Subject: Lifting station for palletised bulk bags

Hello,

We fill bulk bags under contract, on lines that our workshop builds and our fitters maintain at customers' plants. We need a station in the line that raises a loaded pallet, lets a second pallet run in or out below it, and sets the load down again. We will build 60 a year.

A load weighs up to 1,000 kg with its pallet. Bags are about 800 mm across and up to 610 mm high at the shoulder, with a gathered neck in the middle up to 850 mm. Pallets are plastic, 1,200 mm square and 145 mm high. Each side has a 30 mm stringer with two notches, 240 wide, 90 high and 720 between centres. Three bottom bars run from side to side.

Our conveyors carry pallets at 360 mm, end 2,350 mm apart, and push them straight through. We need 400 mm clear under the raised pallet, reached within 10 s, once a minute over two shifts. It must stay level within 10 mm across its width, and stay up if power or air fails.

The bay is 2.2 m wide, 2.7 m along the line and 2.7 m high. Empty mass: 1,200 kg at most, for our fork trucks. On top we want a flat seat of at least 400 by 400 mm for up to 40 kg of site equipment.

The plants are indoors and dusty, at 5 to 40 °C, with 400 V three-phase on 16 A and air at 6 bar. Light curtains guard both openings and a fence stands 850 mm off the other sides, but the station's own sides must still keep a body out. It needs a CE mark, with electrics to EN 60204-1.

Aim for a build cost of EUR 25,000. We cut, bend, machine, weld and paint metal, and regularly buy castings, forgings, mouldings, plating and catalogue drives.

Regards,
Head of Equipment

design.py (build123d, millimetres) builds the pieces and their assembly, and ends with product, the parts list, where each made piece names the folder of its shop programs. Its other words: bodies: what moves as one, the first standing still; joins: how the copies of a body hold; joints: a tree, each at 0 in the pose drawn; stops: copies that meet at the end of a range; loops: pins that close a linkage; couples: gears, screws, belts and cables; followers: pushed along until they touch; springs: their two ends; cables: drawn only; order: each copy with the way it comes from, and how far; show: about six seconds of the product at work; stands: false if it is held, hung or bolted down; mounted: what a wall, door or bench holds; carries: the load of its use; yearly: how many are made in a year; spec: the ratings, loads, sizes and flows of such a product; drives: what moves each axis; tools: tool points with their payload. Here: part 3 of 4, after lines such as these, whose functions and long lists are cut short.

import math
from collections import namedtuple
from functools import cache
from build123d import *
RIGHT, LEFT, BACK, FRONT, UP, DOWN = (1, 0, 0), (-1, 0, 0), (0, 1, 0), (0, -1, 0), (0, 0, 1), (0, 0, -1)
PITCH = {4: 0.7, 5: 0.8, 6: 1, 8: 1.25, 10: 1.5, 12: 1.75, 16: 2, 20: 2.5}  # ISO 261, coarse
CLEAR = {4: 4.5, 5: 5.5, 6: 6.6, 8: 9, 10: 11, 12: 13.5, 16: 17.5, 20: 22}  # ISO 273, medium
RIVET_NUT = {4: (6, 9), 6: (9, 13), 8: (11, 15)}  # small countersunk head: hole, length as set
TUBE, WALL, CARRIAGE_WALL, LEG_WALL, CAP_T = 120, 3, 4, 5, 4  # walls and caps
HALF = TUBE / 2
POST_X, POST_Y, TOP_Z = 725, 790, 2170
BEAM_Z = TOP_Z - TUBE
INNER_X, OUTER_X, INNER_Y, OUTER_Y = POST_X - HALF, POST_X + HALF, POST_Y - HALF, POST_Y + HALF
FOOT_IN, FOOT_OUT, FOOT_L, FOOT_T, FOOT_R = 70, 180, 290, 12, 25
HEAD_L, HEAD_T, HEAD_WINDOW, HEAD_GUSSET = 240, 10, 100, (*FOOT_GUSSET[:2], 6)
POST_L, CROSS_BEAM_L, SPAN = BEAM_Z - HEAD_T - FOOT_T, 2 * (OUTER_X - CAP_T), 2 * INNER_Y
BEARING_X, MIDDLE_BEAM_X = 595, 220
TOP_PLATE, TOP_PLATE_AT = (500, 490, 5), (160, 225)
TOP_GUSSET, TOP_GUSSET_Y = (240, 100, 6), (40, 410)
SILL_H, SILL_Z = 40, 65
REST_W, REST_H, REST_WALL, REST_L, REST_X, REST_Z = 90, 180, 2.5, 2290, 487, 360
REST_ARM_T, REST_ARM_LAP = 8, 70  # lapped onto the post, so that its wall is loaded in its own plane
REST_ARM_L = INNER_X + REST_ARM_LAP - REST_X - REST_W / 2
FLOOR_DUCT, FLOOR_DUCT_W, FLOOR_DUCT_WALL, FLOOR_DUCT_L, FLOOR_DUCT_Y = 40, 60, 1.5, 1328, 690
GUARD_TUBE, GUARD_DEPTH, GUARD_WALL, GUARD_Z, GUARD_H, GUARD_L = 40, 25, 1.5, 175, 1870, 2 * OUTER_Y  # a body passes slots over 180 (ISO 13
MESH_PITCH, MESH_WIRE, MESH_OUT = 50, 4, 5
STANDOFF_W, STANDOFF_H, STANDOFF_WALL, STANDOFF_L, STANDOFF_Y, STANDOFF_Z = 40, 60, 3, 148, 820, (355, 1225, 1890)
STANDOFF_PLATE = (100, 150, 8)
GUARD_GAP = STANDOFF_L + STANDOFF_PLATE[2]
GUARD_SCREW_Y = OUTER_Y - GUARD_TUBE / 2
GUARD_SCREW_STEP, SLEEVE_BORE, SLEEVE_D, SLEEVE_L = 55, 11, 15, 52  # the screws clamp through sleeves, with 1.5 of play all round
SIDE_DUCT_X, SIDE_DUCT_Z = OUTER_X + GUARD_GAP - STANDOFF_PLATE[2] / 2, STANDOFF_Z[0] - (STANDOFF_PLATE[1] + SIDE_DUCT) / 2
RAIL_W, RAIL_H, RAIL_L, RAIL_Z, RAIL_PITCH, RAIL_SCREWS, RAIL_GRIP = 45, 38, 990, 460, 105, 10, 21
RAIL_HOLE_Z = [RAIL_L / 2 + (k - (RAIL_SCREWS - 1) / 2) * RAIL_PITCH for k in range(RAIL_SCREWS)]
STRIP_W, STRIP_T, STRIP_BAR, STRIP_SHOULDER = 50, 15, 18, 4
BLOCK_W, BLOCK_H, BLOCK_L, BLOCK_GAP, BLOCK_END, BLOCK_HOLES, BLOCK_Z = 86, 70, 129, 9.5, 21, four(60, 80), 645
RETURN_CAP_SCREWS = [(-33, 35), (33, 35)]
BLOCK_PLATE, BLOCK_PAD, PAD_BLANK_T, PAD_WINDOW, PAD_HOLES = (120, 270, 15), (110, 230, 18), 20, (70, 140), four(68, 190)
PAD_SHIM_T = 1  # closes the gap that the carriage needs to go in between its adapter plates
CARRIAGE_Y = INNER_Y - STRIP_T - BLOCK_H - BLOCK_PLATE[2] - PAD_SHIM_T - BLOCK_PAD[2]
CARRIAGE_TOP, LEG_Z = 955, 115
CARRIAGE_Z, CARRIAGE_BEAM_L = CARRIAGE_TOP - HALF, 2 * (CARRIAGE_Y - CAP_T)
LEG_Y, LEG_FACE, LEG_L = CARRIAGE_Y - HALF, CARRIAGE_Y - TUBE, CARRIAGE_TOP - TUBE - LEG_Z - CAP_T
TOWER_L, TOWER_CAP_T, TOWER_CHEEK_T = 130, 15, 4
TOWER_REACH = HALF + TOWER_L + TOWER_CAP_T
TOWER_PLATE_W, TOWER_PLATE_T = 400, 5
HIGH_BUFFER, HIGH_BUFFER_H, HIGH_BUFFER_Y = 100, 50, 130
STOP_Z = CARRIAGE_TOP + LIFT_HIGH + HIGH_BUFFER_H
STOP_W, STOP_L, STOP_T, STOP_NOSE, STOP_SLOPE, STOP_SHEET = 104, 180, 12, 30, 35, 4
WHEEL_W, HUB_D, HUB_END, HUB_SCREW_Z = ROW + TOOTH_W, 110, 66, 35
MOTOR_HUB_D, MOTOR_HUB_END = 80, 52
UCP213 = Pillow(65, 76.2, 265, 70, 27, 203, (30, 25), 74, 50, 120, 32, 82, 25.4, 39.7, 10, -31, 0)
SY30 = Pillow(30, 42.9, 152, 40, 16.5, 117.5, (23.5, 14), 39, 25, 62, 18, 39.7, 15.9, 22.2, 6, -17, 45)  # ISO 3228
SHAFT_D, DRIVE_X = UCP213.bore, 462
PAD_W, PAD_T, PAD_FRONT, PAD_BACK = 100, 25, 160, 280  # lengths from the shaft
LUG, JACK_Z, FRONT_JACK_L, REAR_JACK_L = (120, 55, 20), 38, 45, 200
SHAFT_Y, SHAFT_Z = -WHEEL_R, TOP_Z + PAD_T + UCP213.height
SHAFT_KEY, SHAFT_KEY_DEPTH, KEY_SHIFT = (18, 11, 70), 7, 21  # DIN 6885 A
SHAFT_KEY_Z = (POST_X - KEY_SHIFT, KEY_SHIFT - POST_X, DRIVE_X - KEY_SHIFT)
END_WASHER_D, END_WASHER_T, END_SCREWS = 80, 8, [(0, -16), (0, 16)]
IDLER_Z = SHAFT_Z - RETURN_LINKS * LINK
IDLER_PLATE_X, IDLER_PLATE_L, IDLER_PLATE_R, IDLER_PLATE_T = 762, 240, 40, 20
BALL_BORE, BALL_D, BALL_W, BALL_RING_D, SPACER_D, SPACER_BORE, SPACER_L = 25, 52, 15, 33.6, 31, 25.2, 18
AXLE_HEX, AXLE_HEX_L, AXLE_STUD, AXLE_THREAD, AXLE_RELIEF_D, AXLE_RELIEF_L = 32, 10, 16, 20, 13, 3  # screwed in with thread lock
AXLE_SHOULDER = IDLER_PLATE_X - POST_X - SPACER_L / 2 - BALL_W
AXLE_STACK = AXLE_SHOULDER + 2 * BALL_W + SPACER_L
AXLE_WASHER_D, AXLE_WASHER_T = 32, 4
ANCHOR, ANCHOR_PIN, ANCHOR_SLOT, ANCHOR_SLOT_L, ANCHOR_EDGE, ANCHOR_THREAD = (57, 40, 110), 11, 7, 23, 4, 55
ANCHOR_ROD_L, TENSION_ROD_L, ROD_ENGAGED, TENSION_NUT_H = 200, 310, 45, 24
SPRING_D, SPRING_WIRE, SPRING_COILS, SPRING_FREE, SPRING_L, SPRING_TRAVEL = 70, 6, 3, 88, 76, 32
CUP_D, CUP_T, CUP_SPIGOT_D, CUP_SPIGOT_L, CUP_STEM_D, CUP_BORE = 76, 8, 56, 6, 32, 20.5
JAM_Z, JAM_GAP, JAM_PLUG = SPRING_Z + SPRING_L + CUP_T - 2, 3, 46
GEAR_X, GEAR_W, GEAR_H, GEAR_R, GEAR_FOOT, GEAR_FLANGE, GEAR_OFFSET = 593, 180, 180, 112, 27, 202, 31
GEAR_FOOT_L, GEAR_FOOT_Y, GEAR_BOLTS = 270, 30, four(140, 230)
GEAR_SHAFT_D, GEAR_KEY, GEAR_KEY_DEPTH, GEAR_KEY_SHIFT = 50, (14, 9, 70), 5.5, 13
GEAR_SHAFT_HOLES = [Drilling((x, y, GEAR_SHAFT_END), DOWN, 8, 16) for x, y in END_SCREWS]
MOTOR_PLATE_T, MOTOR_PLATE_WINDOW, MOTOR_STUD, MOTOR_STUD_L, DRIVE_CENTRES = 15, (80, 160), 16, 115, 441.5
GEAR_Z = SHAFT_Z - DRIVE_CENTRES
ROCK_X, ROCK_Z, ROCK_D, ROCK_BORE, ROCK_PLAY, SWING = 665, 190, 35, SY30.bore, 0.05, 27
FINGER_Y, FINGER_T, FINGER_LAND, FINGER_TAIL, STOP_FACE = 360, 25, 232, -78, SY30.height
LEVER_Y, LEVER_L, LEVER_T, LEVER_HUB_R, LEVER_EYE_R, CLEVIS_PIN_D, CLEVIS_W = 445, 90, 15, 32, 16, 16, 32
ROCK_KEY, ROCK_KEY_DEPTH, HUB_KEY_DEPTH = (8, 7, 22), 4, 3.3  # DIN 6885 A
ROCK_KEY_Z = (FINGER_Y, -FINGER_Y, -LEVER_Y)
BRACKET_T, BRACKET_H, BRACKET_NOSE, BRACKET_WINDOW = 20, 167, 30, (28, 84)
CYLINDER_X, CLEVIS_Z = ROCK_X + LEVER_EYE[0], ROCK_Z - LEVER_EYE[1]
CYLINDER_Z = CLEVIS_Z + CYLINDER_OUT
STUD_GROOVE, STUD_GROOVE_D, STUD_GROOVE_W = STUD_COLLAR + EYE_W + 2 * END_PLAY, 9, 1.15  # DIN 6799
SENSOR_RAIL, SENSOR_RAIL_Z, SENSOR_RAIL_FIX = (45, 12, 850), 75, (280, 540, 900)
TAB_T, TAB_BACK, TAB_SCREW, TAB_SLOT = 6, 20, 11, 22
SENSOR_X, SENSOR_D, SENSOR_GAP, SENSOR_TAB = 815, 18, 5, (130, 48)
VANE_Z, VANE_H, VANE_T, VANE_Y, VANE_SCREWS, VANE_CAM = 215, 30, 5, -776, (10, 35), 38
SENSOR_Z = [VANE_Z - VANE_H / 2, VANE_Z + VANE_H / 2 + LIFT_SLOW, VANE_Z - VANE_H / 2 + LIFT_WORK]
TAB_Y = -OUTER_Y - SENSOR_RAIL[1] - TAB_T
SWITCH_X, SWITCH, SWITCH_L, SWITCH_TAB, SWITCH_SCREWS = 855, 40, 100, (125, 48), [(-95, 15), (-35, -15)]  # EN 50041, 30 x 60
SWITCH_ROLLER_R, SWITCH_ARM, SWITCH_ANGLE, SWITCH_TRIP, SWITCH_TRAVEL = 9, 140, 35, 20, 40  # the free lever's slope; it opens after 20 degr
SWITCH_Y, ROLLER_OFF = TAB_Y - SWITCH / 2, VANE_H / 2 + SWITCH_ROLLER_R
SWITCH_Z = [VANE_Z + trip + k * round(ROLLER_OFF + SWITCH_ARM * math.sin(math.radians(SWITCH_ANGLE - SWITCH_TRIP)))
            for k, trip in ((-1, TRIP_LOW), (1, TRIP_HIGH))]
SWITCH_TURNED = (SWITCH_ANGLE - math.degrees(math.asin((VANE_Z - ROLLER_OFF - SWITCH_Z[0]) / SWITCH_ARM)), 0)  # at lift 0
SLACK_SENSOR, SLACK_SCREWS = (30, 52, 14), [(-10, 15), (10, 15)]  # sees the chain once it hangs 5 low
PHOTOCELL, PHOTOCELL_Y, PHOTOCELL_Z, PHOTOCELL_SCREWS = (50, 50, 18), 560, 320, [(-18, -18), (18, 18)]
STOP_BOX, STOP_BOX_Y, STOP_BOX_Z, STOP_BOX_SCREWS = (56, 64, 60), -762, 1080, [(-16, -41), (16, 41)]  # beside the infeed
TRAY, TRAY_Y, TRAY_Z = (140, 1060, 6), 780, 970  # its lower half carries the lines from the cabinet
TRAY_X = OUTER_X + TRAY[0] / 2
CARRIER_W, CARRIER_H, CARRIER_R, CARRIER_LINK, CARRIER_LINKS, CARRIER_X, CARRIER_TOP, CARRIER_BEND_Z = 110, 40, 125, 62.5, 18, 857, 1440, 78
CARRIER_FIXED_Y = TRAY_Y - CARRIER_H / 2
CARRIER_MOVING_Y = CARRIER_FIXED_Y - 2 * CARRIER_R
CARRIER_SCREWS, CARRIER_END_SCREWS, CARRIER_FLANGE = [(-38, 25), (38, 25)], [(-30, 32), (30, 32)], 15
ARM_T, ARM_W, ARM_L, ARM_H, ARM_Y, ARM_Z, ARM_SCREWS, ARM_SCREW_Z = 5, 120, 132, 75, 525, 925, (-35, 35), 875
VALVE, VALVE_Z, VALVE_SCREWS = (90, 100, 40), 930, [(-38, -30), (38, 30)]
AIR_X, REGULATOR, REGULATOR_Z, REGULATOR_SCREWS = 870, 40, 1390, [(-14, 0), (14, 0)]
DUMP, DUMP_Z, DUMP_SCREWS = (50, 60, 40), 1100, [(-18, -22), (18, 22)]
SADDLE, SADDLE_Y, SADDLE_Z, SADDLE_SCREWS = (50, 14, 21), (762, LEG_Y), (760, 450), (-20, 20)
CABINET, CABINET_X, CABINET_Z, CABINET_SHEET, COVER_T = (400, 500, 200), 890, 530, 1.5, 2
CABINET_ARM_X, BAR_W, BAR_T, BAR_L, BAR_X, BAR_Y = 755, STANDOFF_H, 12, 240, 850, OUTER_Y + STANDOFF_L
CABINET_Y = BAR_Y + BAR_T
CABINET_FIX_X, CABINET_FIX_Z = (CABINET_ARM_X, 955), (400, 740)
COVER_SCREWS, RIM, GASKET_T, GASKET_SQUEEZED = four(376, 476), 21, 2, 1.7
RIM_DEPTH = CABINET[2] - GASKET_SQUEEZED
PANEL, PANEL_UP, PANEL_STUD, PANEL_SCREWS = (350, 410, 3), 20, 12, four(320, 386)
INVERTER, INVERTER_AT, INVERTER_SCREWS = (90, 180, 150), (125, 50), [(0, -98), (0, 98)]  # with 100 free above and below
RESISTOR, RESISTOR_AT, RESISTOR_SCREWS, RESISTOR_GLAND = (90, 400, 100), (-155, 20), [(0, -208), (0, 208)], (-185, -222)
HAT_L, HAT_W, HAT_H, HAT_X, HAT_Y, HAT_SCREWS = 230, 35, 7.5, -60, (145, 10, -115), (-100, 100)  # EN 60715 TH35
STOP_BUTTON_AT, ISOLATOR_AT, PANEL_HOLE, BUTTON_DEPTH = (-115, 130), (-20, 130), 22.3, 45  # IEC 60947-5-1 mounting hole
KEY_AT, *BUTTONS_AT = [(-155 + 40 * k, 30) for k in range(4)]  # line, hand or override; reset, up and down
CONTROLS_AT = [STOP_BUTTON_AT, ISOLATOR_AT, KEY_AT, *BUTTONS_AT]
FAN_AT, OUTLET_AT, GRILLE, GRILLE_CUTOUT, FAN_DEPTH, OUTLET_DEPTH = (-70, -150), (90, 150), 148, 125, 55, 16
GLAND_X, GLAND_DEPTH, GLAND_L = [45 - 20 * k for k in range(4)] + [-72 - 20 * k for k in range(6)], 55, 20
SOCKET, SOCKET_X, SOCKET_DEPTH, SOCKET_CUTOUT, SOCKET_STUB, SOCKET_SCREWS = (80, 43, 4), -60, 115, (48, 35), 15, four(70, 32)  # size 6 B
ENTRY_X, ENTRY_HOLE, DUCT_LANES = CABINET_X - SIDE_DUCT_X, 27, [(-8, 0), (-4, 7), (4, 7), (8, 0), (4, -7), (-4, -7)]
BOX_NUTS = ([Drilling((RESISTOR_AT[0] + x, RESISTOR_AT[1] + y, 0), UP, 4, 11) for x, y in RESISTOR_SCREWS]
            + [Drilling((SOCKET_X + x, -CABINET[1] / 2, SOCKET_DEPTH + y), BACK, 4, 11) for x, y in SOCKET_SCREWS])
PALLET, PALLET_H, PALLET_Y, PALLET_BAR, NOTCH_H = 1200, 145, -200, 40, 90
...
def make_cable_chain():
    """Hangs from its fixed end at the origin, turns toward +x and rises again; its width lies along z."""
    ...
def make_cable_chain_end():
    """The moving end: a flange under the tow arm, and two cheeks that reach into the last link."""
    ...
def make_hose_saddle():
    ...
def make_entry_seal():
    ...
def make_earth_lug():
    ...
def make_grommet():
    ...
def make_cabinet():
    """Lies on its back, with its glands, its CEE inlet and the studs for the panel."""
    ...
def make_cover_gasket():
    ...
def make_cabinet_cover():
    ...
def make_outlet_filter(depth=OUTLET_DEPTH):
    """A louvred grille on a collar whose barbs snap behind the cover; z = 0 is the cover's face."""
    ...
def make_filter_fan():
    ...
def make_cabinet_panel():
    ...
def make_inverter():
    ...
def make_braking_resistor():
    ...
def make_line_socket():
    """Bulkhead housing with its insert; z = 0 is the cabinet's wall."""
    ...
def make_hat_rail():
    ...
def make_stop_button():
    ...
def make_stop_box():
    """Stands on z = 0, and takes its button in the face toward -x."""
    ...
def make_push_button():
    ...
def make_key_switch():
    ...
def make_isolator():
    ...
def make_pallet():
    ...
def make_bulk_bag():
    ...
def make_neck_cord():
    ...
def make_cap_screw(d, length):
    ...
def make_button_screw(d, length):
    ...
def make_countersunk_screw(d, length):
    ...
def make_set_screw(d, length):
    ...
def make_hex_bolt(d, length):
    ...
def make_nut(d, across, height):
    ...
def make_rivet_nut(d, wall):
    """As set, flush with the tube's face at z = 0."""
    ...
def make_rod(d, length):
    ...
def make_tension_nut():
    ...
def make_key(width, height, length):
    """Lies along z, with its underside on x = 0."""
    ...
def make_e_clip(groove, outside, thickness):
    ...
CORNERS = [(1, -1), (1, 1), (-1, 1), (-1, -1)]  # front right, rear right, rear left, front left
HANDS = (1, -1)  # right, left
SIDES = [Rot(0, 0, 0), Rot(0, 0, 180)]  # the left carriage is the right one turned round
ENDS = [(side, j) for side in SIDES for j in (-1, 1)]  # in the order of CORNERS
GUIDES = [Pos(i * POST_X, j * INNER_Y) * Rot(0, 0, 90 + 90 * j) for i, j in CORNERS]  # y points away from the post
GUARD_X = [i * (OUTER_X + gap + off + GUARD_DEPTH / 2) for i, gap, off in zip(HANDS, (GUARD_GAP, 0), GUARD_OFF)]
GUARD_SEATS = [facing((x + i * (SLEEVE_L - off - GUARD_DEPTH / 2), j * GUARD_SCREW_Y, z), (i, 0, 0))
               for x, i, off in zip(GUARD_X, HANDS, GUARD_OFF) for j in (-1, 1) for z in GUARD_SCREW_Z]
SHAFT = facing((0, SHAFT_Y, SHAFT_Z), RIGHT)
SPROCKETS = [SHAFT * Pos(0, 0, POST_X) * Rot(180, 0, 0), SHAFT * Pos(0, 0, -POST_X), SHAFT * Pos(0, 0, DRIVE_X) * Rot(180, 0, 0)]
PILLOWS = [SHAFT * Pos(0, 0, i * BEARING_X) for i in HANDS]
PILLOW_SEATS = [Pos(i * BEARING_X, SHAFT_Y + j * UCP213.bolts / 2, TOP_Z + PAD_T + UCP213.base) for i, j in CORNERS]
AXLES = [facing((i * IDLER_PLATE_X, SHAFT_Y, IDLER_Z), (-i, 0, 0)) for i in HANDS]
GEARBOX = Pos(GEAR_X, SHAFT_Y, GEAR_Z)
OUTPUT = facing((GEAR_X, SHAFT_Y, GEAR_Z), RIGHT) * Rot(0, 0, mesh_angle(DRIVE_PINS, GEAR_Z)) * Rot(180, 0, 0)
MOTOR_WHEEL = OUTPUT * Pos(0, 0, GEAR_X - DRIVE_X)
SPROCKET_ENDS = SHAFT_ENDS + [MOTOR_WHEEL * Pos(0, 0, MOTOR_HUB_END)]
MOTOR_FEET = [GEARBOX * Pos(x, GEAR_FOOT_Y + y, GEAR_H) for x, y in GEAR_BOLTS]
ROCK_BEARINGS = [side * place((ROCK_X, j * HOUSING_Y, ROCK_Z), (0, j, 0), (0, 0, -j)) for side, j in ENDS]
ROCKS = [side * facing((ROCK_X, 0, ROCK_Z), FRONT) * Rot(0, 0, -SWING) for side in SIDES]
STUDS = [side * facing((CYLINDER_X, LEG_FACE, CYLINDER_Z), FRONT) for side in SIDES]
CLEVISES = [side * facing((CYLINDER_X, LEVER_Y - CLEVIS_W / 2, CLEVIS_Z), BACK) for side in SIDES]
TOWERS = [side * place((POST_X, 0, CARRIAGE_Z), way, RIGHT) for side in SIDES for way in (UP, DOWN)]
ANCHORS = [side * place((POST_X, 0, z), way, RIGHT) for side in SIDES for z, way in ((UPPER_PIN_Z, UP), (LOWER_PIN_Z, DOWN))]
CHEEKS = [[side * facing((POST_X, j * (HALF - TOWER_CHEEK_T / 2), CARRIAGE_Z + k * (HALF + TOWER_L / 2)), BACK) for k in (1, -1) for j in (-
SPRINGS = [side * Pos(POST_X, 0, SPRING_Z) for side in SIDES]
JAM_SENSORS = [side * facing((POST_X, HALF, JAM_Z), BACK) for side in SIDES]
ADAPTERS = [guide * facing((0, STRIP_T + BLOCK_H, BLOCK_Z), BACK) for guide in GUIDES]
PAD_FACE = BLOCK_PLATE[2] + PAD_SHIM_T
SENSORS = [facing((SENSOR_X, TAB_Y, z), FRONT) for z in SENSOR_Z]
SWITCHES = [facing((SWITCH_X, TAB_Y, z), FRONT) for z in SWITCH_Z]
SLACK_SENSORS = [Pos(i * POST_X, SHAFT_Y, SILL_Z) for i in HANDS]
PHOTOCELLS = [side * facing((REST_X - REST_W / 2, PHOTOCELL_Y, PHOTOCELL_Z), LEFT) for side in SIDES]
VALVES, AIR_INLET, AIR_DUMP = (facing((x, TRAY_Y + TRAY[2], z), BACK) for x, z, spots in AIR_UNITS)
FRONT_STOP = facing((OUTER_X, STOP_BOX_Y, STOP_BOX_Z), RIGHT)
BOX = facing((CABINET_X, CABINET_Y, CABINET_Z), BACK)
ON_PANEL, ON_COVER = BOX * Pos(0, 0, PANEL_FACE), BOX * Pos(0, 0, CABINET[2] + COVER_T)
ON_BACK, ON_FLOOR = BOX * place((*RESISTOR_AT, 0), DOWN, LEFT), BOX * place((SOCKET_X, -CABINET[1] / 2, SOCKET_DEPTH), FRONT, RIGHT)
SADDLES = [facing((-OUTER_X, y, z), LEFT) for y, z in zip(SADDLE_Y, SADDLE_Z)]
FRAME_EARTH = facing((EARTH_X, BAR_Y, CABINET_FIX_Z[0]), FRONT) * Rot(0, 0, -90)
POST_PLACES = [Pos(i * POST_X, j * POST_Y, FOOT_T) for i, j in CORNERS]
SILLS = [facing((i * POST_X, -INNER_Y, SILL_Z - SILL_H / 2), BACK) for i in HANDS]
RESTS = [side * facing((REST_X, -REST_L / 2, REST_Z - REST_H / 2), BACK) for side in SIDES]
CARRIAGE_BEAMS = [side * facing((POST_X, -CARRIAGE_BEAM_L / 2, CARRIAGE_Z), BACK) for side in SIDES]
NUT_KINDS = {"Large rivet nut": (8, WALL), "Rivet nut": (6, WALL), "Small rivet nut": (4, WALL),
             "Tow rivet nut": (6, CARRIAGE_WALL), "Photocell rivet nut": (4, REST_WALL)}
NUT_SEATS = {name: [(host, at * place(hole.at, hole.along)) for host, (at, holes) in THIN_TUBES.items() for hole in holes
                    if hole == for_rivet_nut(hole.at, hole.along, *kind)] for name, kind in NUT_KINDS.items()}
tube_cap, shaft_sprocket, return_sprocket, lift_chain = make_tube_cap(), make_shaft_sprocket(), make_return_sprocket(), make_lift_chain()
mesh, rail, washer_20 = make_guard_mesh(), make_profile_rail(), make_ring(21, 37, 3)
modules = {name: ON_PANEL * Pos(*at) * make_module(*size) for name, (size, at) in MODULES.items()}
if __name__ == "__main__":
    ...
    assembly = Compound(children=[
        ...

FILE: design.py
        *[place((i * POST_X, j * POST_Y, BEAM_Z - HEAD_T / 2), UP, (-i, 0, 0)) * make_head_plate() for i, j in CORNERS],  # Head plate
        *[place((i * INNER_X, j * POST_Y, BEAM_Z - HEAD_T), (0, -i, 0), (-i, 0, 0)) * make_head_gusset() for i, j in CORNERS],  # Head gusset
        *[at * make_sill() for at in SILLS],  # Sill
        *[facing((-CROSS_BEAM_L / 2, j * POST_Y, TOP_Z - HALF), RIGHT) * make_cross_beam() for j in (-1, 1)],  # Cross beam
        facing((BEARING_X, -INNER_Y, TOP_Z - HALF), BACK) * make_drive_beam(),  # Drive beam-1
        facing((-BEARING_X, -INNER_Y, TOP_Z - HALF), BACK) * make_long_beam(),  # Long beam-1
        facing((MIDDLE_BEAM_X, -INNER_Y, TOP_Z - HALF), BACK) * make_middle_beam(),  # Middle beam-1
        *[facing((i * (OUTER_X - CAP_T / 2), j * POST_Y, TOP_Z - HALF), RIGHT) * tube_cap for i, j in CORNERS],  # Tube cap
        Pos(*TOP_PLATE_AT, TOP_Z + TOP_PLATE[2] / 2) * make_top_plate(),  # Top plate-1
        *[place((MIDDLE_BEAM_X - HALF, y, TOP_Z), FRONT, LEFT) * make_top_gusset() for y in TOP_GUSSET_Y],  # Top gusset
        *[Pos(i * BEARING_X, SHAFT_Y, TOP_Z + PAD_T / 2) * make_bearing_pad() for i in HANDS],  # Bearing pad
        *[facing((i * BEARING_X, SHAFT_Y + (PAD_BACK if j > 0 else -PAD_FRONT) + j * LUG[2] / 2, TOP_Z + LUG[1] / 2), BACK) * make_jack_lug() for i, j in CORNERS],  # Jack lug
        Pos(GEAR_X, SHAFT_Y + GEAR_FOOT_Y, BEAM_Z - MOTOR_PLATE_T / 2) * make_motor_plate(),  # Motor plate-1
        *[standing((i * (REST_X + (REST_W + REST_ARM_L) / 2), j * (INNER_Y - REST_ARM_T / 2), REST_Z - REST_H / 2), RIGHT) * make_rest_arm() for i, j in CORNERS],  # Rest arm
        *[at * make_pallet_rest() for at in RESTS],  # Pallet rest
        *[facing((i * REST_X, j * (REST_L + CAP_T) / 2, REST_Z - REST_H / 2), BACK) * make_rest_cap() for i, j in CORNERS],  # Rest cap
        *[guide * Pos(0, 0, RAIL_Z) * make_rail_strip() for guide in GUIDES],  # Rail strip
        *[guide * Pos(0, STOP_L / 2, STOP_Z + STOP_T / 2) * make_stop_plate() for guide in GUIDES],  # Stop plate
        *[guide * standing((k * (STOP_W / 2 - 2 * STOP_SHEET), 0, STOP_Z + STOP_T), BACK) * make_stop_cheek() for guide in GUIDES for k in (-1, 1)],  # Stop cheek
        *[guide * standing((0, 0, STOP_Z + STOP_T), BACK) * make_stop_hood() for guide in GUIDES],  # Stop hood
        *[axle * Pos(0, 0, -IDLER_PLATE_T / 2) * make_idler_plate() for axle in AXLES],  # Idler plate
        *[facing((OUTER_X, j * STANDOFF_Y, z), RIGHT) * make_guard_arm() for j in (-1, 1) for z in STANDOFF_Z],  # Guard arm
        *[standing((OUTER_X + GUARD_GAP - STANDOFF_PLATE[2] / 2, j * (OUTER_Y - STANDOFF_PLATE[0] / 2), z), (0, j, 0)) * make_guard_plate() for j in (-1, 1) for z in STANDOFF_Z],  # Guard plate
        place((-FLOOR_DUCT_L / 2, FLOOR_DUCT_Y, FOOT_T + FLOOR_DUCT / 2), RIGHT, UP) * make_floor_duct(),  # Floor duct-1
        facing((SIDE_DUCT_X, OUTER_Y, SIDE_DUCT_Z), FRONT) * make_side_duct(),  # Side duct-1
        standing((TRAY_X, TRAY_Y + TRAY[2] / 2, TRAY_Z), RIGHT) * make_chain_tray(),  # Chain tray-1
        *[facing((CABINET_ARM_X, OUTER_Y, z), BACK) * make_guard_arm() for z in CABINET_FIX_Z],  # Guard arm
        *[standing((BAR_X, BAR_Y + BAR_T / 2, z), RIGHT) * make_cabinet_bar() for z in CABINET_FIX_Z],  # Cabinet bar
        *[at * make_rivet_nut(*NUT_KINDS["Large rivet nut"]) for host, at in NUT_SEATS["Large rivet nut"]],  # Large rivet nut
        *[at * make_rivet_nut(*NUT_KINDS["Rivet nut"]) for host, at in NUT_SEATS["Rivet nut"]],  # Rivet nut
        *[at * make_rivet_nut(*NUT_KINDS["Small rivet nut"]) for host, at in NUT_SEATS["Small rivet nut"]],  # Small rivet nut
        *[at * make_rivet_nut(*NUT_KINDS["Tow rivet nut"]) for host, at in NUT_SEATS["Tow rivet nut"]],  # Tow rivet nut
        *[at * make_rivet_nut(*NUT_KINDS["Photocell rivet nut"]) for host, at in NUT_SEATS["Photocell rivet nut"]],  # Photocell rivet nut

        *[guide * Pos(0, STRIP_T, RAIL_Z) * rail for guide in GUIDES],  # Profile rail
        *[guide * place((0, STRIP_T + RAIL_GRIP, RAIL_Z + z), BACK) * make_cap_screw(12, 35) for guide in GUIDES for z in RAIL_HOLE_Z],  # Rail screw
        *[guide * Pos(0, STRIP_T, BLOCK_Z) * make_rail_block() for guide in GUIDES],  # Rail block
        *[guide * Pos(0, STRIP_T, BLOCK_Z + k * (BLOCK_L + BLOCK_END) / 2) * make_ball_return_cap() for guide in GUIDES for k in (-1, 1)],  # Ball return cap
        *[guide * place((x, STRIP_T + y, BLOCK_Z + k * (BLOCK_L / 2 + BLOCK_END)), (0, 0, k)) * make_cap_screw(4, 30) for guide in GUIDES for k in (-1, 1) for x, y in RETURN_CAP_SCREWS],  # Return cap screw
        *[guide * place((0, HIGH_BUFFER_Y, STOP_Z), DOWN, RIGHT) * make_top_buffer() for guide in GUIDES],  # Top buffer
        *[Pos(i * POST_X, j * LEG_Y, SILL_Z) * make_bottom_buffer() for i, j in CORNERS],  # Bottom buffer

        *[at * make_carriage_beam() for at in CARRIAGE_BEAMS],  # Carriage beam
        *[side * Pos(POST_X, -LEG_Y, LEG_Z + CAP_T) * Rot(0, 0, 180) * make_vane_leg() for side in SIDES],  # Vane leg
        *[side * Pos(POST_X, LEG_Y, LEG_Z + CAP_T) * make_cylinder_leg() for side in SIDES],  # Cylinder leg
        *[side * facing((POST_X, j * (CARRIAGE_Y - CAP_T / 2), CARRIAGE_Z), BACK) * tube_cap for side, j in ENDS],  # Tube cap
        *[side * Pos(POST_X, j * LEG_Y, LEG_Z + CAP_T / 2) * tube_cap for side, j in ENDS],  # Tube cap
        *[side * place((POST_X, j * LEG_FACE, CARRIAGE_Z - HALF), (j, 0, 0), (0, -j, 0)) * make_leg_gusset() for side, j in ENDS],  # Leg gusset
        *[at * make_tower_cheek() for cheeks in CHEEKS for at in cheeks[:3]],  # Tower cheek
        *[cheeks[3] * make_sensor_cheek() for cheeks in CHEEKS],  # Sensor cheek
        *[tower * Pos(0, 0, TOWER_REACH - TOWER_CAP_T / 2) * make_tower_cap() for tower in TOWERS],  # Tower cap
        *[side * facing((INNER_X - TOWER_PLATE_T / 2, 0, CARRIAGE_Z), RIGHT) * make_tower_plate() for side in SIDES],  # Tower plate
        *[adapter * Pos(0, 0, PAD_FACE + BLOCK_PAD[2] - PAD_BLANK_T / 2) * Rot(180, 0, 0) * make_leg_pad() for adapter in ADAPTERS],  # Leg pad
        *[side * standing((ROCK_X + STOP_FACE + BRACKET_T / 2, j * LEG_FACE, ROCK_Z), (0, -j, 0)) * make_shaft_bracket() for side, j in ENDS],  # Shaft bracket
        *[stud * make_cylinder_pin() for stud in STUDS],  # Cylinder pin
        *[adapter * Pos(0, 0, BLOCK_PLATE[2] / 2) * make_adapter_plate() for adapter in ADAPTERS],  # Adapter plate
        *[adapter * Pos(x, y, BLOCK_PLATE[2]) * make_countersunk_screw(12, 30) for adapter in ADAPTERS for x, y in BLOCK_HOLES],  # Adapter screw
        *[adapter * Pos(0, 0, BLOCK_PLATE[2] + PAD_SHIM_T / 2) * make_pad_shim() for adapter in ADAPTERS],  # Pad shim
        *[adapter * Pos(x, y, PAD_FACE + BLOCK_PAD[2] + LEG_WALL) * make_cap_screw(12, 40) for adapter in ADAPTERS for x, y in PAD_HOLES],  # Pad screw
        *[anchor * Pos(0, 0, ANCHOR_PIN - ANCHOR[2] + ROD_ENGAGED) * make_rod(20, ANCHOR_ROD_L) for anchor in ANCHORS[::2]],  # Anchor rod
        *[anchor * Pos(0, 0, ANCHOR_PIN - ANCHOR[2] + ROD_ENGAGED) * make_rod(20, TENSION_ROD_L) for anchor in ANCHORS[1::2]],  # Tension rod
        *[tower * Pos(0, 0, z) * washer_20 for tower in TOWERS[::2] for z in (TOWER_REACH, HALF + TOWER_L - 3)],  # Rod washer
        *[tower * Pos(0, 0, z) * make_nut(20, 30, 18) for tower in TOWERS[::2] for z in (TOWER_REACH + 3, HALF + TOWER_L - 21)],  # Rod nut
        *[at * make_tension_spring() for at in SPRINGS],  # Tension spring
        *[at * end * make_spring_cup() for at in SPRINGS for end in (Pos(), Pos(0, 0, SPRING_L) * Rot(180, 0, 0))],  # Spring cup
        *[at * end * make_tension_nut() for at in SPRINGS for end in (Pos(0, 0, -CUP_T - TOWER_CAP_T) * Rot(180, 0, 0), Pos(0, 0, SPRING_L + CUP_T))],  # Tension nut
        *[anchor * Pos(0, 0, ANCHOR_PIN - ANCHOR[2] - 10) * make_nut(20, 30, 10) for anchor in ANCHORS],  # Anchor lock nut
        *[anchor * make_chain_anchor() for anchor in ANCHORS],  # Chain anchor

        *[rock * make_rock_shaft() for rock in ROCKS],  # Rock shaft
        *[rock * Pos(ROCK_BORE / 2 - ROCK_KEY_DEPTH, 0, z) * make_key(*ROCK_KEY) for rock in ROCKS for z in ROCK_KEY_Z],  # Rock key
        *[rock * Pos(0, 0, -j * FINGER_Y) * make_finger() for rock in ROCKS for j in (-1, 1)],  # Finger
        *[rock * Pos(0, 0, -LEVER_Y) * make_lever() for rock in ROCKS],  # Lever
        *[rock * place((0, (ROCK_BORE - ROCK_PLAY) / 2 + 12, -LEVER_Y), BACK) * make_set_screw(8, 12) for rock in ROCKS],  # Lever set screw
        *[at * make_rock_bearing() for at in ROCK_BEARINGS],  # Rock bearing
        *[at * make_rock_bearing_ring() for at in ROCK_BEARINGS],  # Rock bearing ring
        *[at * place(((ROCK_BORE - ROCK_PLAY) / 2 + 6, 0, SY30.screw_z), RIGHT) * make_set_screw(6, 6) for at in ROCK_BEARINGS],  # Rock set screw
        *[at * place((k * SY30.bolts / 2, SY30.base - SY30.height, 0), BACK) * make_ring(13, 24, 2.5) for at in ROCK_BEARINGS for k in (-1, 1)],  # Housing washer
        *[at * place((k * SY30.bolts / 2, SY30.base - SY30.height + 2.5, 0), BACK) * make_cap_screw(12, 40) for at in ROCK_BEARINGS for k in (-1, 1)],  # Housing screw
        *[side * Pos(CYLINDER_X, LEVER_Y, CYLINDER_Z) * make_cylinder_barrel() for side in SIDES],  # Cylinder barrel
        *[side * Pos(CYLINDER_X, LEVER_Y, CLEVIS_Z) * make_piston_rod() for side in SIDES],  # Piston rod
        *[stud * Pos(0, 0, STUD_GROOVE) * Rot(0, 0, -90) * make_e_clip(9, 18.5, 1.1) for stud in STUDS],  # Cylinder clip
        *[clevis * make_clevis_pin() for clevis in CLEVISES],  # Clevis pin
        *[clevis * Pos(0, 0, CLEVIS_W + 0.3) * make_e_clip(12, 23, 1.3) for clevis in CLEVISES],  # Clevis clip

        SHAFT * make_cross_shaft(),  # Cross shaft-1

        *[SHAFT * Pos(SHAFT_D / 2 - SHAFT_KEY_DEPTH, 0, z) * make_key(*SHAFT_KEY) for z in SHAFT_KEY_Z],  # Shaft key
        *[at * shaft_sprocket for at in SPROCKETS],  # Shaft sprocket
        *[at * place((SHAFT_D / 2 - SHAFT_KEY_DEPTH + SHAFT_KEY[1] + 16, 0, HUB_SCREW_Z), RIGHT) * make_set_screw(10, 16) for at in SPROCKETS],  # Hub set screw
        *[end * Pos(0, 0, END_WASHER_T / 2) * make_end_washer() for end in SPROCKET_ENDS],  # End washer
        *[end * Pos(x, y, END_WASHER_T) * make_countersunk_screw(8, 20) for end in SPROCKET_ENDS for x, y in END_SCREWS],  # End screw
        *[at * make_pillow_block() for at in PILLOWS],  # Pillow block
        *[at * make_insert_outer_ring() for at in PILLOWS],  # Insert outer ring
        *[at * make_insert_inner_ring() for at in PILLOWS],  # Insert inner ring
        *[at * place((SHAFT_D / 2 + 12, 0, UCP213.screw_z), RIGHT) * make_set_screw(10, 12) for at in PILLOWS],  # Insert set screw
        *[seat * washer_20 for seat in PILLOW_SEATS],  # Pillow washer
        *[seat * Pos(0, 0, 3) * make_hex_bolt(20, 55) for seat in PILLOW_SEATS],  # Pillow bolt
        *[facing((i * BEARING_X, SHAFT_Y - UCP213.length / 2 - FRONT_JACK_L, TOP_Z + JACK_Z), FRONT) * make_set_screw(12, FRONT_JACK_L) for i in HANDS],  # Front jack screw
        *[facing((i * BEARING_X, SHAFT_Y + UCP213.length / 2 + REAR_JACK_L, TOP_Z + JACK_Z), BACK) * make_hex_bolt(12, REAR_JACK_L) for i in HANDS],  # Rear jack screw
        *[facing((i * BEARING_X, SHAFT_Y + PAD_BACK + LUG[2], TOP_Z + JACK_Z), BACK) * make_nut(12, 18, 6) for i in HANDS],  # Jack lock nut

        GEARBOX * make_gearmotor(),  # Gearmotor-1
        OUTPUT * make_gearmotor_shaft(),  # Gearmotor shaft-1
        MOTOR_WHEEL * Pos(GEAR_SHAFT_D / 2 - GEAR_KEY_DEPTH, 0, GEAR_KEY_SHIFT) * make_key(*GEAR_KEY),  # Motor key-1
        MOTOR_WHEEL * make_motor_sprocket(),  # Motor sprocket-1
        MOTOR_WHEEL * place((GEAR_SHAFT_D / 2 - GEAR_KEY_DEPTH + GEAR_KEY[1] + 16, 0, HUB_SCREW_Z), RIGHT) * make_set_screw(10, 16),  # Hub set screw-4
        *[GEARBOX * Pos(x, GEAR_FOOT_Y + y, BEAM_Z - GEAR_Z) * make_rod(MOTOR_STUD, MOTOR_STUD_L) for x, y in GEAR_BOLTS],  # Motor stud
        *[foot * make_nut(MOTOR_STUD, 24, 8) for foot in MOTOR_FEET],  # Motor jack nut
        *[foot * Pos(0, 0, -GEAR_FOOT - 3) * make_ring(17, 30, 3) for foot in MOTOR_FEET],  # Motor washer
        *[foot * Pos(0, 0, -GEAR_FOOT - 3) * Rot(180, 0, 0) * make_nut(MOTOR_STUD, 24, 14.8) for foot in MOTOR_FEET],  # Motor nut
        SHAFT * Pos(0, 0, DRIVE_X) * make_drive_chain(),  # Drive chain-1

        *[axle * make_idler_axle() for axle in AXLES],  # Idler axle
        *[facing((i * POST_X, SHAFT_Y, IDLER_Z), RIGHT) * Rot(0, 0, mesh_angle(LIFT_PINS, IDLER_Z)) * return_sprocket for i in HANDS],  # Return sprocket
        *[axle * Pos(0, 0, z) * make_ring(BALL_BORE, BALL_RING_D, BALL_W) for axle in AXLES for z in (AXLE_SHOULDER, AXLE_STACK - BALL_W)],  # Idler bearing inner ring
        *[axle * Pos(0, 0, z) * make_ring(BALL_RING_D + 0.1, BALL_D, BALL_W) for axle in AXLES for z in (AXLE_SHOULDER, AXLE_STACK - BALL_W)],  # Idler bearing outer ring
        *[axle * Pos(0, 0, AXLE_SHOULDER + BALL_W) * make_idler_spacer() for axle in AXLES],  # Idler spacer
        *[axle * Pos(0, 0, AXLE_STACK) * make_ring(CLEAR[8], AXLE_WASHER_D, AXLE_WASHER_T) for axle in AXLES],  # Axle washer
        *[axle * Pos(0, 0, AXLE_STACK + AXLE_WASHER_T) * make_cap_screw(8, 16) for axle in AXLES],  # Axle screw

        *[place((x, j * GUARD_SCREW_Y, GUARD_Z), UP, (0, -j, 0)) * make_guard_stile() for x in GUARD_X for j in (-1, 1)],  # Guard stile
        *[place((x, -OUTER_Y, GUARD_Z + GUARD_H / 2 + k * (GUARD_H - GUARD_TUBE) / 2), BACK, (0, 0, -k)) * make_guard_bar() for x in GUARD_X for k in (-1, 1)],  # Guard bar
        *[facing((x + i * MESH_OUT, 0, GUARD_Z + GUARD_H / 2), (i, 0, 0)) * mesh for x, i in zip(GUARD_X, HANDS)],  # Guard mesh
        *[seat * Pos(0, 0, -SLEEVE_L) * make_guard_sleeve() for seat in GUARD_SEATS],  # Guard sleeve
        *[seat * make_button_screw(8, 60) for seat in GUARD_SEATS[:12]],  # Right guard screw
        *[seat * make_button_screw(8, 70) for seat in GUARD_SEATS[12:]],  # Left guard screw

        Pos(POST_X, -CARRIAGE_Y, VANE_Z) * make_vane(),  # Vane-1
        *[facing((POST_X + x, -CARRIAGE_Y - VANE_T, VANE_Z), FRONT) * make_button_screw(5, 12) for x in VANE_SCREWS],  # Vane screw
        Pos(POST_X, -OUTER_Y - SENSOR_RAIL[1] / 2, SENSOR_RAIL_Z) * make_sensor_strip(),  # Sensor strip-1
        *[facing((POST_X, TAB_Y + TAB_T, z), FRONT) * make_countersunk_screw(6, 25) for z in SENSOR_RAIL_FIX],  # Strip screw
        *[facing((POST_X, TAB_Y + TAB_T / 2, z), FRONT) * make_sensor_tab() for z in SENSOR_Z],  # Sensor tab
        *[facing((POST_X, TAB_Y + TAB_T / 2, z), FRONT) * make_switch_tab() for z in SWITCH_Z],  # Switch tab
        *[facing((POST_X + i * TAB_SCREW, TAB_Y, z), FRONT) * make_button_screw(6, 16) for z in SENSOR_Z + SWITCH_Z for i in HANDS],  # Tab screw
        *[at * make_height_sensor() for at in SENSORS],  # Height sensor
        *[at * Pos(0, 0, z) * make_nut(SENSOR_D, 24, 4) for z in (0, -TAB_T - 4) for at in SENSORS],  # Sensor nut
        *[at * make_jam_sensor() for at in JAM_SENSORS],  # Jam sensor
        *[at * Pos(0, 0, z) * make_nut(SENSOR_D, 24, 4) for at in JAM_SENSORS for z in (0, -TOWER_CHEEK_T - 4)],  # Sensor nut
        *[at * make_limit_switch() for at in SWITCHES],  # Limit switch
        *[facing((SWITCH_X, SWITCH_Y, z), RIGHT) * Rot(0, 0, k * (SWITCH_ANGLE - turn)) * make_switch_lever() for z, k, turn in zip(SWITCH_Z, (1, -1), SWITCH_TURNED)],  # Switch lever
        *[at * Pos(x, y, SWITCH) * make_cap_screw(5, 45) for at in SWITCHES for x, y in SWITCH_SCREWS],  # Switch screw
        *[at * case(*SLACK_SENSOR, SLACK_SCREWS) for at in SLACK_SENSORS],  # Slack sensor
        *[at * Pos(x, y, SLACK_SENSOR[2]) * make_cap_screw(4, 25) for at in SLACK_SENSORS for x, y in SLACK_SCREWS],  # Slack screw
        *[at * make_photocell() for at in PHOTOCELLS],  # Photocell
        *[at * Pos(x, y, PHOTOCELL[2]) * make_cap_screw(4, 30) for at in PHOTOCELLS for x, y in PHOTOCELL_SCREWS],  # Photocell screw
        FRONT_STOP * make_stop_box(),  # Stop box-1
        *[FRONT_STOP * Pos(x, y, 2) * make_button_screw(4, 12) for x, y in STOP_BOX_SCREWS],  # Unit screw

        standing((CARRIER_X, CARRIER_FIXED_Y, CARRIER_TOP), FRONT) * make_cable_chain(),  # Cable chain-1
        *[facing((CARRIER_X + x, TRAY_Y - 5, CARRIER_TOP + z), FRONT) * make_button_screw(6, 12) for x, z in CARRIER_SCREWS],  # Tray screw
        standing((OUTER_X, ARM_Y, ARM_Z), RIGHT) * make_tow_arm(),  # Tow arm-1
        *[facing((OUTER_X + ARM_T, ARM_Y + y, ARM_SCREW_Z), RIGHT) * make_button_screw(6, 20) for y in ARM_SCREWS],  # Tow screw
        Pos(CARRIER_X, CARRIER_MOVING_Y, ARM_Z - ARM_T) * make_cable_chain_end(),  # Cable chain end-1
        *[Pos(CARRIER_X + x, CARRIER_MOVING_Y + y, ARM_Z) * make_button_screw(6, 20) for x, y in CARRIER_END_SCREWS],  # Flange screw
        VALVES * make_valve_block(),  # Valve block-1
        AIR_INLET * make_filter_regulator(),  # Filter regulator-1
        AIR_DUMP * make_dump_valve(),  # Dump valve-1
        *[VALVES * Pos(x, y, VALVE[2]) * make_cap_screw(5, 45) for x, y in VALVE_SCREWS],  # Valve screw
        *[AIR_INLET * Pos(x, y, REGULATOR) * make_cap_screw(5, 45) for x, y in REGULATOR_SCREWS],  # Valve screw
        *[AIR_DUMP * Pos(x, y, DUMP[2]) * make_cap_screw(5, 45) for x, y in DUMP_SCREWS],  # Valve screw
        *[POST_PLACES[1] * place(hole.at, hole.along) * make_grommet() for hole in REAR_RIGHT_POST_HOLES],  # Grommet
        *[at * make_hose_saddle() for at in SADDLES],  # Hose saddle
        *[at * Pos(x, 0, SADDLE[2]) * make_button_screw(4, 30) for at in SADDLES for x in SADDLE_SCREWS],  # Saddle screw

        BOX * make_cabinet(),  # Cabinet-1
        *[facing((x, CABINET_Y + CABINET_SHEET, z), BACK) * make_cap_screw(8, 12) for x in CABINET_FIX_X for z in CABINET_FIX_Z],  # Cabinet screw
        BOX * place((ENTRY_X, -CABINET[1] / 2, GLAND_DEPTH), BACK, RIGHT) * make_entry_seal(),  # Entry seal-1
        ON_BACK * make_braking_resistor(),  # Braking resistor-1
        *[ON_BACK * Pos(x, y, 2) * make_button_screw(4, 12) for x, y in RESISTOR_SCREWS],  # Unit screw
        ON_FLOOR * make_line_socket(),  # Line socket-1
        *[ON_FLOOR * Pos(x, y, SOCKET[2]) * make_button_screw(4, 12) for x, y in SOCKET_SCREWS],  # Unit screw
        FRAME_EARTH * make_earth_lug(),  # Earth lug-1
        FRAME_EARTH * Pos(0, 0, 1) * make_button_screw(6, 12),  # Earth screw-1
        ON_PANEL * Pos(0, PANEL_UP, -PANEL[2] / 2) * make_cabinet_panel(),  # Cabinet panel-1
        *[ON_PANEL * Pos(x, y + PANEL_UP) * make_button_screw(6, 12) for x, y in PANEL_SCREWS],  # Panel screw
        ON_PANEL * Pos(*INVERTER_AT) * make_inverter(),  # Inverter-1
        *[ON_PANEL * Pos(HAT_X, y) * make_hat_rail() for y in HAT_Y],  # Hat rail
        *[ON_PANEL * Pos(x, y, grip) * make_button_screw(4, 6) for spots, grip in ((DEVICE_SPOTS, 2), (HAT_SPOTS, 1)) for x, y in spots],  # Device screw
        modules["Power supply-1"],  # Power supply-1
        modules["PLC-1"],  # PLC-1
        modules["Safety relay-1"],  # Safety relay-1
        modules["Circuit breaker-1"],  # Circuit breaker-1
        modules["Mains contactor-1"],  # Mains contactor-1
        modules["Brake contactor-1"],  # Brake contactor-1
        modules["Brake contactor-2"],  # Brake contactor-2
        modules["Terminal strip-1"],  # Terminal strip-1
        BOX * Pos(0, 0, RIM_DEPTH + GASKET_T / 2) * make_cover_gasket(),  # Cover gasket-1
        ON_COVER * Pos(0, 0, -COVER_T / 2) * make_cabinet_cover(),  # Cabinet cover-1
        *[ON_COVER * Pos(x, y) * make_button_screw(6, 12) for x, y in COVER_SCREWS],  # Cover screw
        ON_COVER * Pos(*STOP_BUTTON_AT) * make_stop_button(),  # Stop button-1
        FRONT_STOP * place((-STOP_BOX[0] / 2, 0, STOP_BOX[2] / 2), LEFT) * make_stop_button(),  # Stop button-2
        ON_COVER * Pos(*KEY_AT) * make_key_switch(),  # Key switch-1
        *[ON_COVER * Pos(*at) * make_push_button() for at in BUTTONS_AT],  # Push button
        ON_COVER * Pos(*ISOLATOR_AT) * make_isolator(),  # Isolator-1
        ON_COVER * Pos(*FAN_AT) * make_filter_fan(),  # Filter fan-1
        ON_COVER * Pos(*OUTLET_AT) * make_outlet_filter(),  # Outlet filter-1
        *[ON_COVER * Pos(*at, -COVER_T - 6) * make_nut(22, 30, 6) for at in CONTROLS_AT],  # Bezel nut

        Pos(0, PALLET_Y, REST_Z) * make_pallet(),  # Pallet-1
        Pos(0, BAG_Y, REST_Z + PALLET_H) * make_bulk_bag(),  # Bulk bag-1
        Pos(0, BAG_Y, REST_Z + PALLET_H + NECK_H) * make_neck_cord(),  # Neck cord-1
    ])


# ---------------------------------------------------------------- bill of materials
GREY, BLACK, ZINC = "#969696 paint", "blackened steel", "zinc steel"
S235, S355, C45 = "mild steel S235", "structural steel S355", "steel C45"


def made(names, material=S235, finish=GREY, **more):
    return {name: {"folder": name.lower().replace(" ", "_"), "material": material, "finish": finish, **more} for name in names.split(", ")}


def bought(names, what, finish=None, material=None, grams=None, **more):
    facts = {"bought": what, "finish": finish, "material": material, "grams": grams, **more}
    return {name: {key: value for key, value in facts.items() if value is not None} for name in names.split(", ")}


def thread(d, start, way, length, male=False, pitch=None):
    return {"male": male, "d": d, "pitch": pitch or PITCH[d], "from": list(start), "to": list(Vector(start) + Vector(way) * length)}


def ring_thread(unit):
    return thread(unit.screw, (unit.ring_d / 2, 0, unit.screw_z), LEFT, (unit.ring_d - unit.bore) / 2)


GUIDE = "profile rail guide size 45, HGR45 x 990 with block HGH45HA"
LIFT_CHAIN = "roller chain ISO 606 16B-2, 157 links with two connecting links, 106 kN"
PILLOW, ROCK_PILLOW = "pillow block bearing UCP213, sealed", "pillow block bearing SY 30 TF, ISO 3228, sealed"
GEARMOTOR = ("helical-bevel geared motor size 77, 400 V 2.2 kW 1440 rpm, 76.4:1, 1550 N m, with reinforced output bearings, "
             "spring brake 28 N m with rectifier and hand release, and encoder")
CYLINDER = "pneumatic cylinder ISO 15552, bore 50, stroke 50, 6 bar, with eye, clevis, flow controls and two reed switches"
LIMIT_SWITCH = "limit switch EN 50041 with adjustable roller lever, opening at 20 degrees, 2 NC, 24 V 3 A, spring return"
CABLE_CHAIN = "cable chain 110 x 40, R125, 18 links, with end brackets"
ENCLOSURE = "steel enclosure 400 x 500 x 200 IP54, with cover, cable glands, earth stud and CEE inlet 400 V 16 A"
BUTTON_THREAD = thread(22, (0, 0, 0), DOWN, BUTTON_DEPTH, male=True, pitch=1)

PIECES = {
    **made("Front right post, Rear right post, Rear left post, Front left post, Foot plate, Foot gusset, Sill, Cross beam, Drive beam, Long beam, Middle beam, Tube cap, "
           "Head plate, Head gusset, Top plate, Top gusset, Bearing pad, Jack lug, Motor plate, Rest arm, Pallet rest, Rest cap, Rail strip, Stop plate, Stop cheek, "
           "Stop hood, Guard arm, Guard plate, Floor duct, Side duct, Chain tray, Cabinet bar, Guard stile, Guard bar, Guard sleeve, "
           "Carriage beam, Vane leg, Cylinder leg, Leg gusset, Tower cheek, Sensor cheek, Tower cap, Tower plate, Leg pad, Adapter plate, Tow arm"),
    **made("Idler plate", threads=[thread(AXLE_STUD, (0, 0, IDLER_PLATE_T / 2), DOWN, IDLER_PLATE_T)]),
    **made("Shaft bracket, Cylinder pin, Finger, Lever", S355),
    **made("Pad shim, Spring cup, Vane, Cabinet panel", finish=ZINC),
    **made("Tension spring", "spring steel", BLACK),
    **made("End washer, Sensor tab, Switch tab", finish=BLACK),
    **made("Cross shaft", C45, "black paint"),
    **made("Rock shaft, Idler spacer", C45, BLACK),
    **made("Idler axle", C45, BLACK, threads=[thread(AXLE_STUD, (0, 0, -AXLE_THREAD), UP, AXLE_THREAD - AXLE_RELIEF_L, male=True)]),
    **made("Chain anchor", "alloy steel 42CrMo4", BLACK),
    **made("Sensor strip", "aluminium 6061-T6", "aluminium"),
    **bought("Guard mesh", "welded wire mesh panel 50 x 50 x 4, 1620 x 1790", GREY, S235),
    **bought("Profile rail", GUIDE, "steel", "steel", 10300),
    **bought("Rail block", GUIDE, "chrome", "steel", 3500, threads=[thread(hole.d, hole.at, hole.along, hole.depth) for hole in RAIL_BLOCK_HOLES]),
    **bought("Ball return cap", GUIDE, "#2f7d55 plastic", "acetal (POM)", 55),
    **bought("Top buffer", "polyurethane buffer 100 x 100 x 50, stud M12", "#8c8c8c plastic", "rubber", 600, threads=[thread(12, (0, 0, 0), DOWN, 20, male=True)]),
    **bought("Bottom buffer", "rubber buffer 40 x 20, stud M8", "black rubber", "rubber", 55, threads=[thread(8, (0, 0, 0), DOWN, 20, male=True)]),
    **bought("Lift chain", LIFT_CHAIN, BLACK, "steel", 17925),
    **bought("Upper chain end", LIFT_CHAIN, BLACK, "steel", 3000),
    **bought("Lower chain end", LIFT_CHAIN, BLACK, "steel", 550),
    **bought("Drive chain", "roller chain ISO 606 16B-2, 56 links with a connecting link, 106 kN", BLACK, "steel", 7650),
    **bought("Shaft sprocket", "sprocket 16B-2, 27 hardened teeth, bore 65 H7 with keyway", BLACK, C45, threads=[thread(10, (HUB_D / 2, 0, HUB_SCREW_Z), LEFT, 18)]),
    **bought("Motor sprocket", "sprocket 16B-2, 15 hardened teeth, bore 50 H7 with keyway", BLACK, C45, threads=[thread(10, (MOTOR_HUB_D / 2, 0, HUB_SCREW_Z), LEFT, 11)]),
    **bought("Return sprocket", "idler sprocket 16B-2, 27 hardened teeth, two seats 52 N7", BLACK, C45),
    **bought("Pillow block", PILLOW, "#2c7040 paint", "cast iron", 3750),
    **bought("Insert outer ring", PILLOW, BLACK, "steel", 900),
    **bought("Insert inner ring", PILLOW, "chrome", "steel", 950, threads=[ring_thread(UCP213)]),
    **bought("Rock bearing", ROCK_PILLOW, "#2c7040 paint", "cast iron", 930),
    **bought("Rock bearing ring", ROCK_PILLOW, "chrome", "steel", 170, threads=[ring_thread(SY30)]),
    **bought("Idler bearing inner ring, Idler bearing outer ring", "BEARING 6205"),
    **bought("Gearmotor", GEARMOTOR, "#858a8d paint", "cast iron", 81000),
    **bought("Gearmotor shaft", GEARMOTOR, "steel", "steel", 6000, threads=[thread(hole.d, hole.at, hole.along, hole.depth) for hole in GEAR_SHAFT_HOLES]),
    **bought("Cylinder barrel", CYLINDER, "aluminium", "aluminium 6063-T6", 1300),
    **bought("Piston rod", CYLINDER, "chrome", "steel", 750),
    **bought("Clevis pin", "grooved clevis pin 16 x 37 for DIN 71752 clevis", ZINC, "steel"),
    **bought("Shaft key", "parallel key DIN 6885 A 18 x 11 x 70", "steel", C45),
    **bought("Motor key", "parallel key DIN 6885 A 14 x 9 x 70", "steel", C45),
    **bought("Rock key", "parallel key DIN 6885 A 8 x 7 x 22", "steel", C45),
    **bought("Axle washer", "heavy washer 9 x 32 x 4", ZINC, "steel"),
    **bought("Height sensor", "inductive sensor M18 x 1, 8 mm, PNP 24 V 200 mA, with M12 plug", "black plastic", "brass C360", 80,
             threads=[thread(SENSOR_D, (0, 0, 8), DOWN, 90, male=True, pitch=1)]),
    **bought("Jam sensor", "fail-safe inductive sensor M18 x 1, 5 mm, two outputs 24 V 100 mA, with M12 plug", "black plastic", "brass C360", 70,
             threads=[thread(SENSOR_D, (0, 0, JAM_PLUG - 16), DOWN, 46, male=True, pitch=1)]),
    **bought("Sensor nut", "thin nut M18 x 1", BLACK, "steel", threads=[thread(SENSOR_D, (0, 0, 0), UP, 4, pitch=1)]),
    **bought("Limit switch", LIMIT_SWITCH, "black paint", "zinc", 240),
    **bought("Switch lever", LIMIT_SWITCH, ZINC, "steel", 40),
    **bought("Slack sensor", "flat inductive sensor 30 x 52 x 14, range 10, PNP 24 V 200 mA", "black plastic", "PBT-GF30", 50),
    **bought("Photocell", "diffuse photoelectric sensor 50 x 50 x 18, PNP 24 V 100 mA", "black plastic", "ABS", 60),
    **bought("Cable chain", CABLE_CHAIN, "black plastic", "PA6-GF30", 1700),
    **bought("Cable chain end", CABLE_CHAIN, "black plastic", "PA6-GF30", 120, threads=[thread(6, (x, y, 0), DOWN, CARRIER_FLANGE) for x, y in CARRIER_END_SCREWS]),
    **bought("Valve block", "manifold with two 5/2 double solenoid valves G1/4, 24 V 3 W", "aluminium", "aluminium 6061-T6", 900),
    **bought("Filter regulator", "filter regulator G1/4 with gauge and quick coupling, 6 bar", "dark grey plastic", "PA6-GF30", 250),
    **bought("Dump valve", "lockable safety exhaust and soft-start valve G1/4, two channels, 24 V 4 W, with pressure switch and silencer", "aluminium", "aluminium 6061-T6", 600),
    **bought("Hose saddle", "rubber-lined clamp for four 6 mm lines", "black plastic", "PA6"),
    **bought("Entry seal", "cable entry grommet for six 5 mm cables", "black rubber", "rubber"),
    **bought("Earth lug", "ring terminal M6 for 4 mm2", "tin", "copper"),
    **bought("Grommet", "rubber grommet 25 x 18", "black rubber", "rubber"),
    **bought("Cabinet", ENCLOSURE, "#b4b6b4 paint", "steel DC01", 7300,
             threads=[thread(6, (x, y, RIM_DEPTH), DOWN, 10) for x, y in COVER_SCREWS] + [thread(6, (x, y + PANEL_UP, CABINET_SHEET), UP, PANEL_STUD) for x, y in PANEL_SCREWS]
             + [thread(nut.d, nut.at, nut.along, nut.depth) for nut in BOX_NUTS]),
    **bought("Cabinet cover", "screwed cover for steel enclosure 400 x 500, with earth stud, punched for six switches and two grilles", "#b4b6b4 paint", "steel DC01"),
    **bought("Cover gasket", "flat gasket 400 x 500 x 2 for the enclosure", "black rubber", "rubber EPDM"),
    **bought("Inverter", "frequency inverter 400 V 3 kW 7.3 A, with safe torque off, brake chopper, brake relay and encoder input", "dark grey plastic", "PC-ABS V0", 1800),
    **bought("Braking resistor", "braking resistor 150 ohm 600 W in a slotted guard, with thermal cut-out", ZINC, "steel DC01", 2200),
    **bought("Line socket", "heavy-duty socket size 6 B, 24 poles, 24 V 10 A", "grey paint", "aluminium A380", 160),
    **bought("Hat rail", "DIN rail EN 60715 TH35 x 230", ZINC, "steel DC01"),
    **bought("Power supply", "DIN rail power supply 400 V to 24 V 5 A", "aluminium", "aluminium 5052-H32", 600),
    **bought("PLC", "DIN rail PLC 24 V, 24 inputs, 16 outputs", "dark grey plastic", "PC-ABS V0", 550),
    **bought("Safety relay", "DIN rail safety relay 24 V, configurable, 20 inputs, 4 safe outputs of 2 A", "yellow plastic", "PA6 V0", 250),
    **bought("Circuit breaker", "DIN rail circuit breaker 400 V C10, three poles", "white plastic", "PA6 V0", 350),
    **bought("Mains contactor, Brake contactor", "DIN rail contactor 400 V 9 A with mirror contact, coil 24 V with varistor", "dark grey plastic", "PA6 V0", 300),
    **bought("Terminal strip", "DIN rail terminal blocks 2.5 mm2, three tiers, with earth terminals", "grey plastic", "PA6 V0", 550),
    **bought("Stop button", "emergency stop button 22 mm, 2 NC, 24 V 3 A", "red plastic", "PA6 V0", 70, threads=[BUTTON_THREAD]),
    **bought("Stop box", "yellow housing for one 22 mm button, IP65, with cable gland", "yellow plastic", "PC V0", 110,
             threads=[thread(22, (-STOP_BOX[0] / 2, 0, STOP_BOX[2] / 2), RIGHT, BUTTON_DEPTH, pitch=1)]),
    **bought("Push button", "push button 22 mm, 1 NO, 24 V 3 A, spring return", "black plastic", "PA6 V0", 40, threads=[BUTTON_THREAD]),
    **bought("Key switch", "key switch 22 mm, three positions, the third with spring return, 24 V 3 A", "black plastic", "PA6 V0", 80, threads=[BUTTON_THREAD]),
    **bought("Isolator", "lockable main switch 400 V 20 A, 22 mm centre fixing", "yellow plastic", "PA6 V0", 150, threads=[thread(22, (0, 0, 0), DOWN, 60, male=True, pitch=1)]),
    **bought("Filter fan", "snap-in filter fan 24 V 5 W, 55 m3/h", "#b4b6b4 plastic", "PC-ABS V0", 400),
    **bought("Outlet filter", "snap-in outlet filter with louvres", "#b4b6b4 plastic", "PC-ABS V0", 110),
    **bought("Bezel nut", "fixing nut M22 x 1", "black plastic", "PA6", threads=[thread(22, (0, 0, 0), UP, 6, pitch=1)]),
    **bought("Rail screw", "ISO4762 M12x35", BLACK),
    **bought("Housing screw", "ISO4762 M12x40 with thread lock", BLACK),
    **bought("Pad screw", "ISO4762 M12x40 with thread lock", BLACK),
    **bought("Cabinet screw", "ISO4762 M8x12"),
    **bought("Axle screw", "ISO4762 M8x16 with thread lock"),
    **bought("Vane screw", "ISO7380 M5x12 with thread lock"),
    **bought("Switch screw, Valve screw", "ISO4762 M5x45"),
    **bought("Slack screw", "ISO4762 M4x25"),
    **bought("Return cap screw, Photocell screw", "ISO4762 M4x30"),
    **bought("Right guard screw", "ISO7380 M8x60", ZINC),
    **bought("Left guard screw", "ISO7380 M8x70", ZINC),
    **bought("Tray screw, Panel screw, Cover screw, Earth screw", "ISO7380 M6x12"),
    **bought("Tab screw", "ISO7380 M6x16"),
    **bought("Flange screw", "ISO7380 M6x20"),
    **bought("Tow screw", "ISO7380 M6x20 with thread lock"),
    **bought("Saddle screw", "ISO7380 M4x30 with thread lock"),
    **bought("Unit screw", "ISO7380 M4x12"),
    **bought("Device screw", "ISO7380 M4x6"),
    **bought("Adapter screw", "ISO10642 M12x30 with thread lock"),
    **bought("End screw", "ISO10642 M8x20 with thread lock", BLACK),
    **bought("Strip screw", "ISO10642 M6x25", ZINC),
    **bought("Rear jack screw", f"ISO4017 M12x{REAR_JACK_L}", BLACK),
    **bought("Pillow bolt", "ISO4017 M20x55", BLACK),
    **bought("Front jack screw", f"ISO4026 M12x{FRONT_JACK_L} with thread lock", BLACK),
    **bought("Hub set screw", "ISO4026 M10x16 with thread lock", BLACK),
    **bought("Insert set screw", "ISO4026 M10x12 with thread lock", BLACK),
    **bought("Lever set screw", "ISO4026 M8x12 with thread lock", BLACK),
    **bought("Rock set screw", "ISO4026 M6x6 with thread lock", BLACK),
    **bought("Anchor rod", f"ROD M20x{ANCHOR_ROD_L}", ZINC),
    **bought("Tension rod", f"ROD M20x{TENSION_ROD_L}", ZINC),
    **bought("Motor stud", f"ROD M16x{MOTOR_STUD_L} with thread lock", ZINC),
    **bought("Tension nut", "ISO7040 M20", ZINC),
    **bought("Motor nut", "ISO4032 M16", ZINC),
    **bought("Motor jack nut", "ISO4035 M16", ZINC),
    **bought("Rod nut", "ISO4032 M20", ZINC),
    **bought("Anchor lock nut", "ISO4035 M20", ZINC),
    **bought("Jack lock nut", "ISO4035 M12", BLACK),
    **bought("Housing washer", "ISO7089 M12", BLACK),
    **bought("Motor washer", "ISO7089 M16", ZINC),
    **bought("Rod washer", "ISO7089 M20", ZINC),
    **bought("Pillow washer", "ISO7089 M20", BLACK),
    **bought("Cylinder clip", "DIN6799 9"),
    **bought("Clevis clip", "DIN6799 12"),
    **bought("Pallet", "notched stringer pallet 1200 x 1200", "#858585 plastic", "HDPE", 25000, prop=True),
    **bought("Bulk bag", "round bulk bag; its filling is the payload", "#b2b2b2 plastic", "fabric", 2000, prop=True),
    **bought("Neck cord", "tie cord of the bag", "black plastic", "fabric", 40, prop=True),
}
for name, (d, wall) in NUT_KINDS.items():
    PIECES.update(bought(name, f"knurled blind rivet nut M{d}, small countersunk head", ZINC, "steel", set=True, threads=[thread(d, (0, 0, 0), UP, RIVET_NUT[d][1])]))


# ---------------------------------------------------------------- bodies and joins
def share(name, k, each=1):
    """The copies of a piece that belong to side or corner k (from 0), where each has so many."""
    return [f"{name}-{k * each + n + 1}" for n in range(each)]


def one(name, k=0):
    return f"{name}-{k + 1}"


def every(name, count):
    return share(name, 0, count)
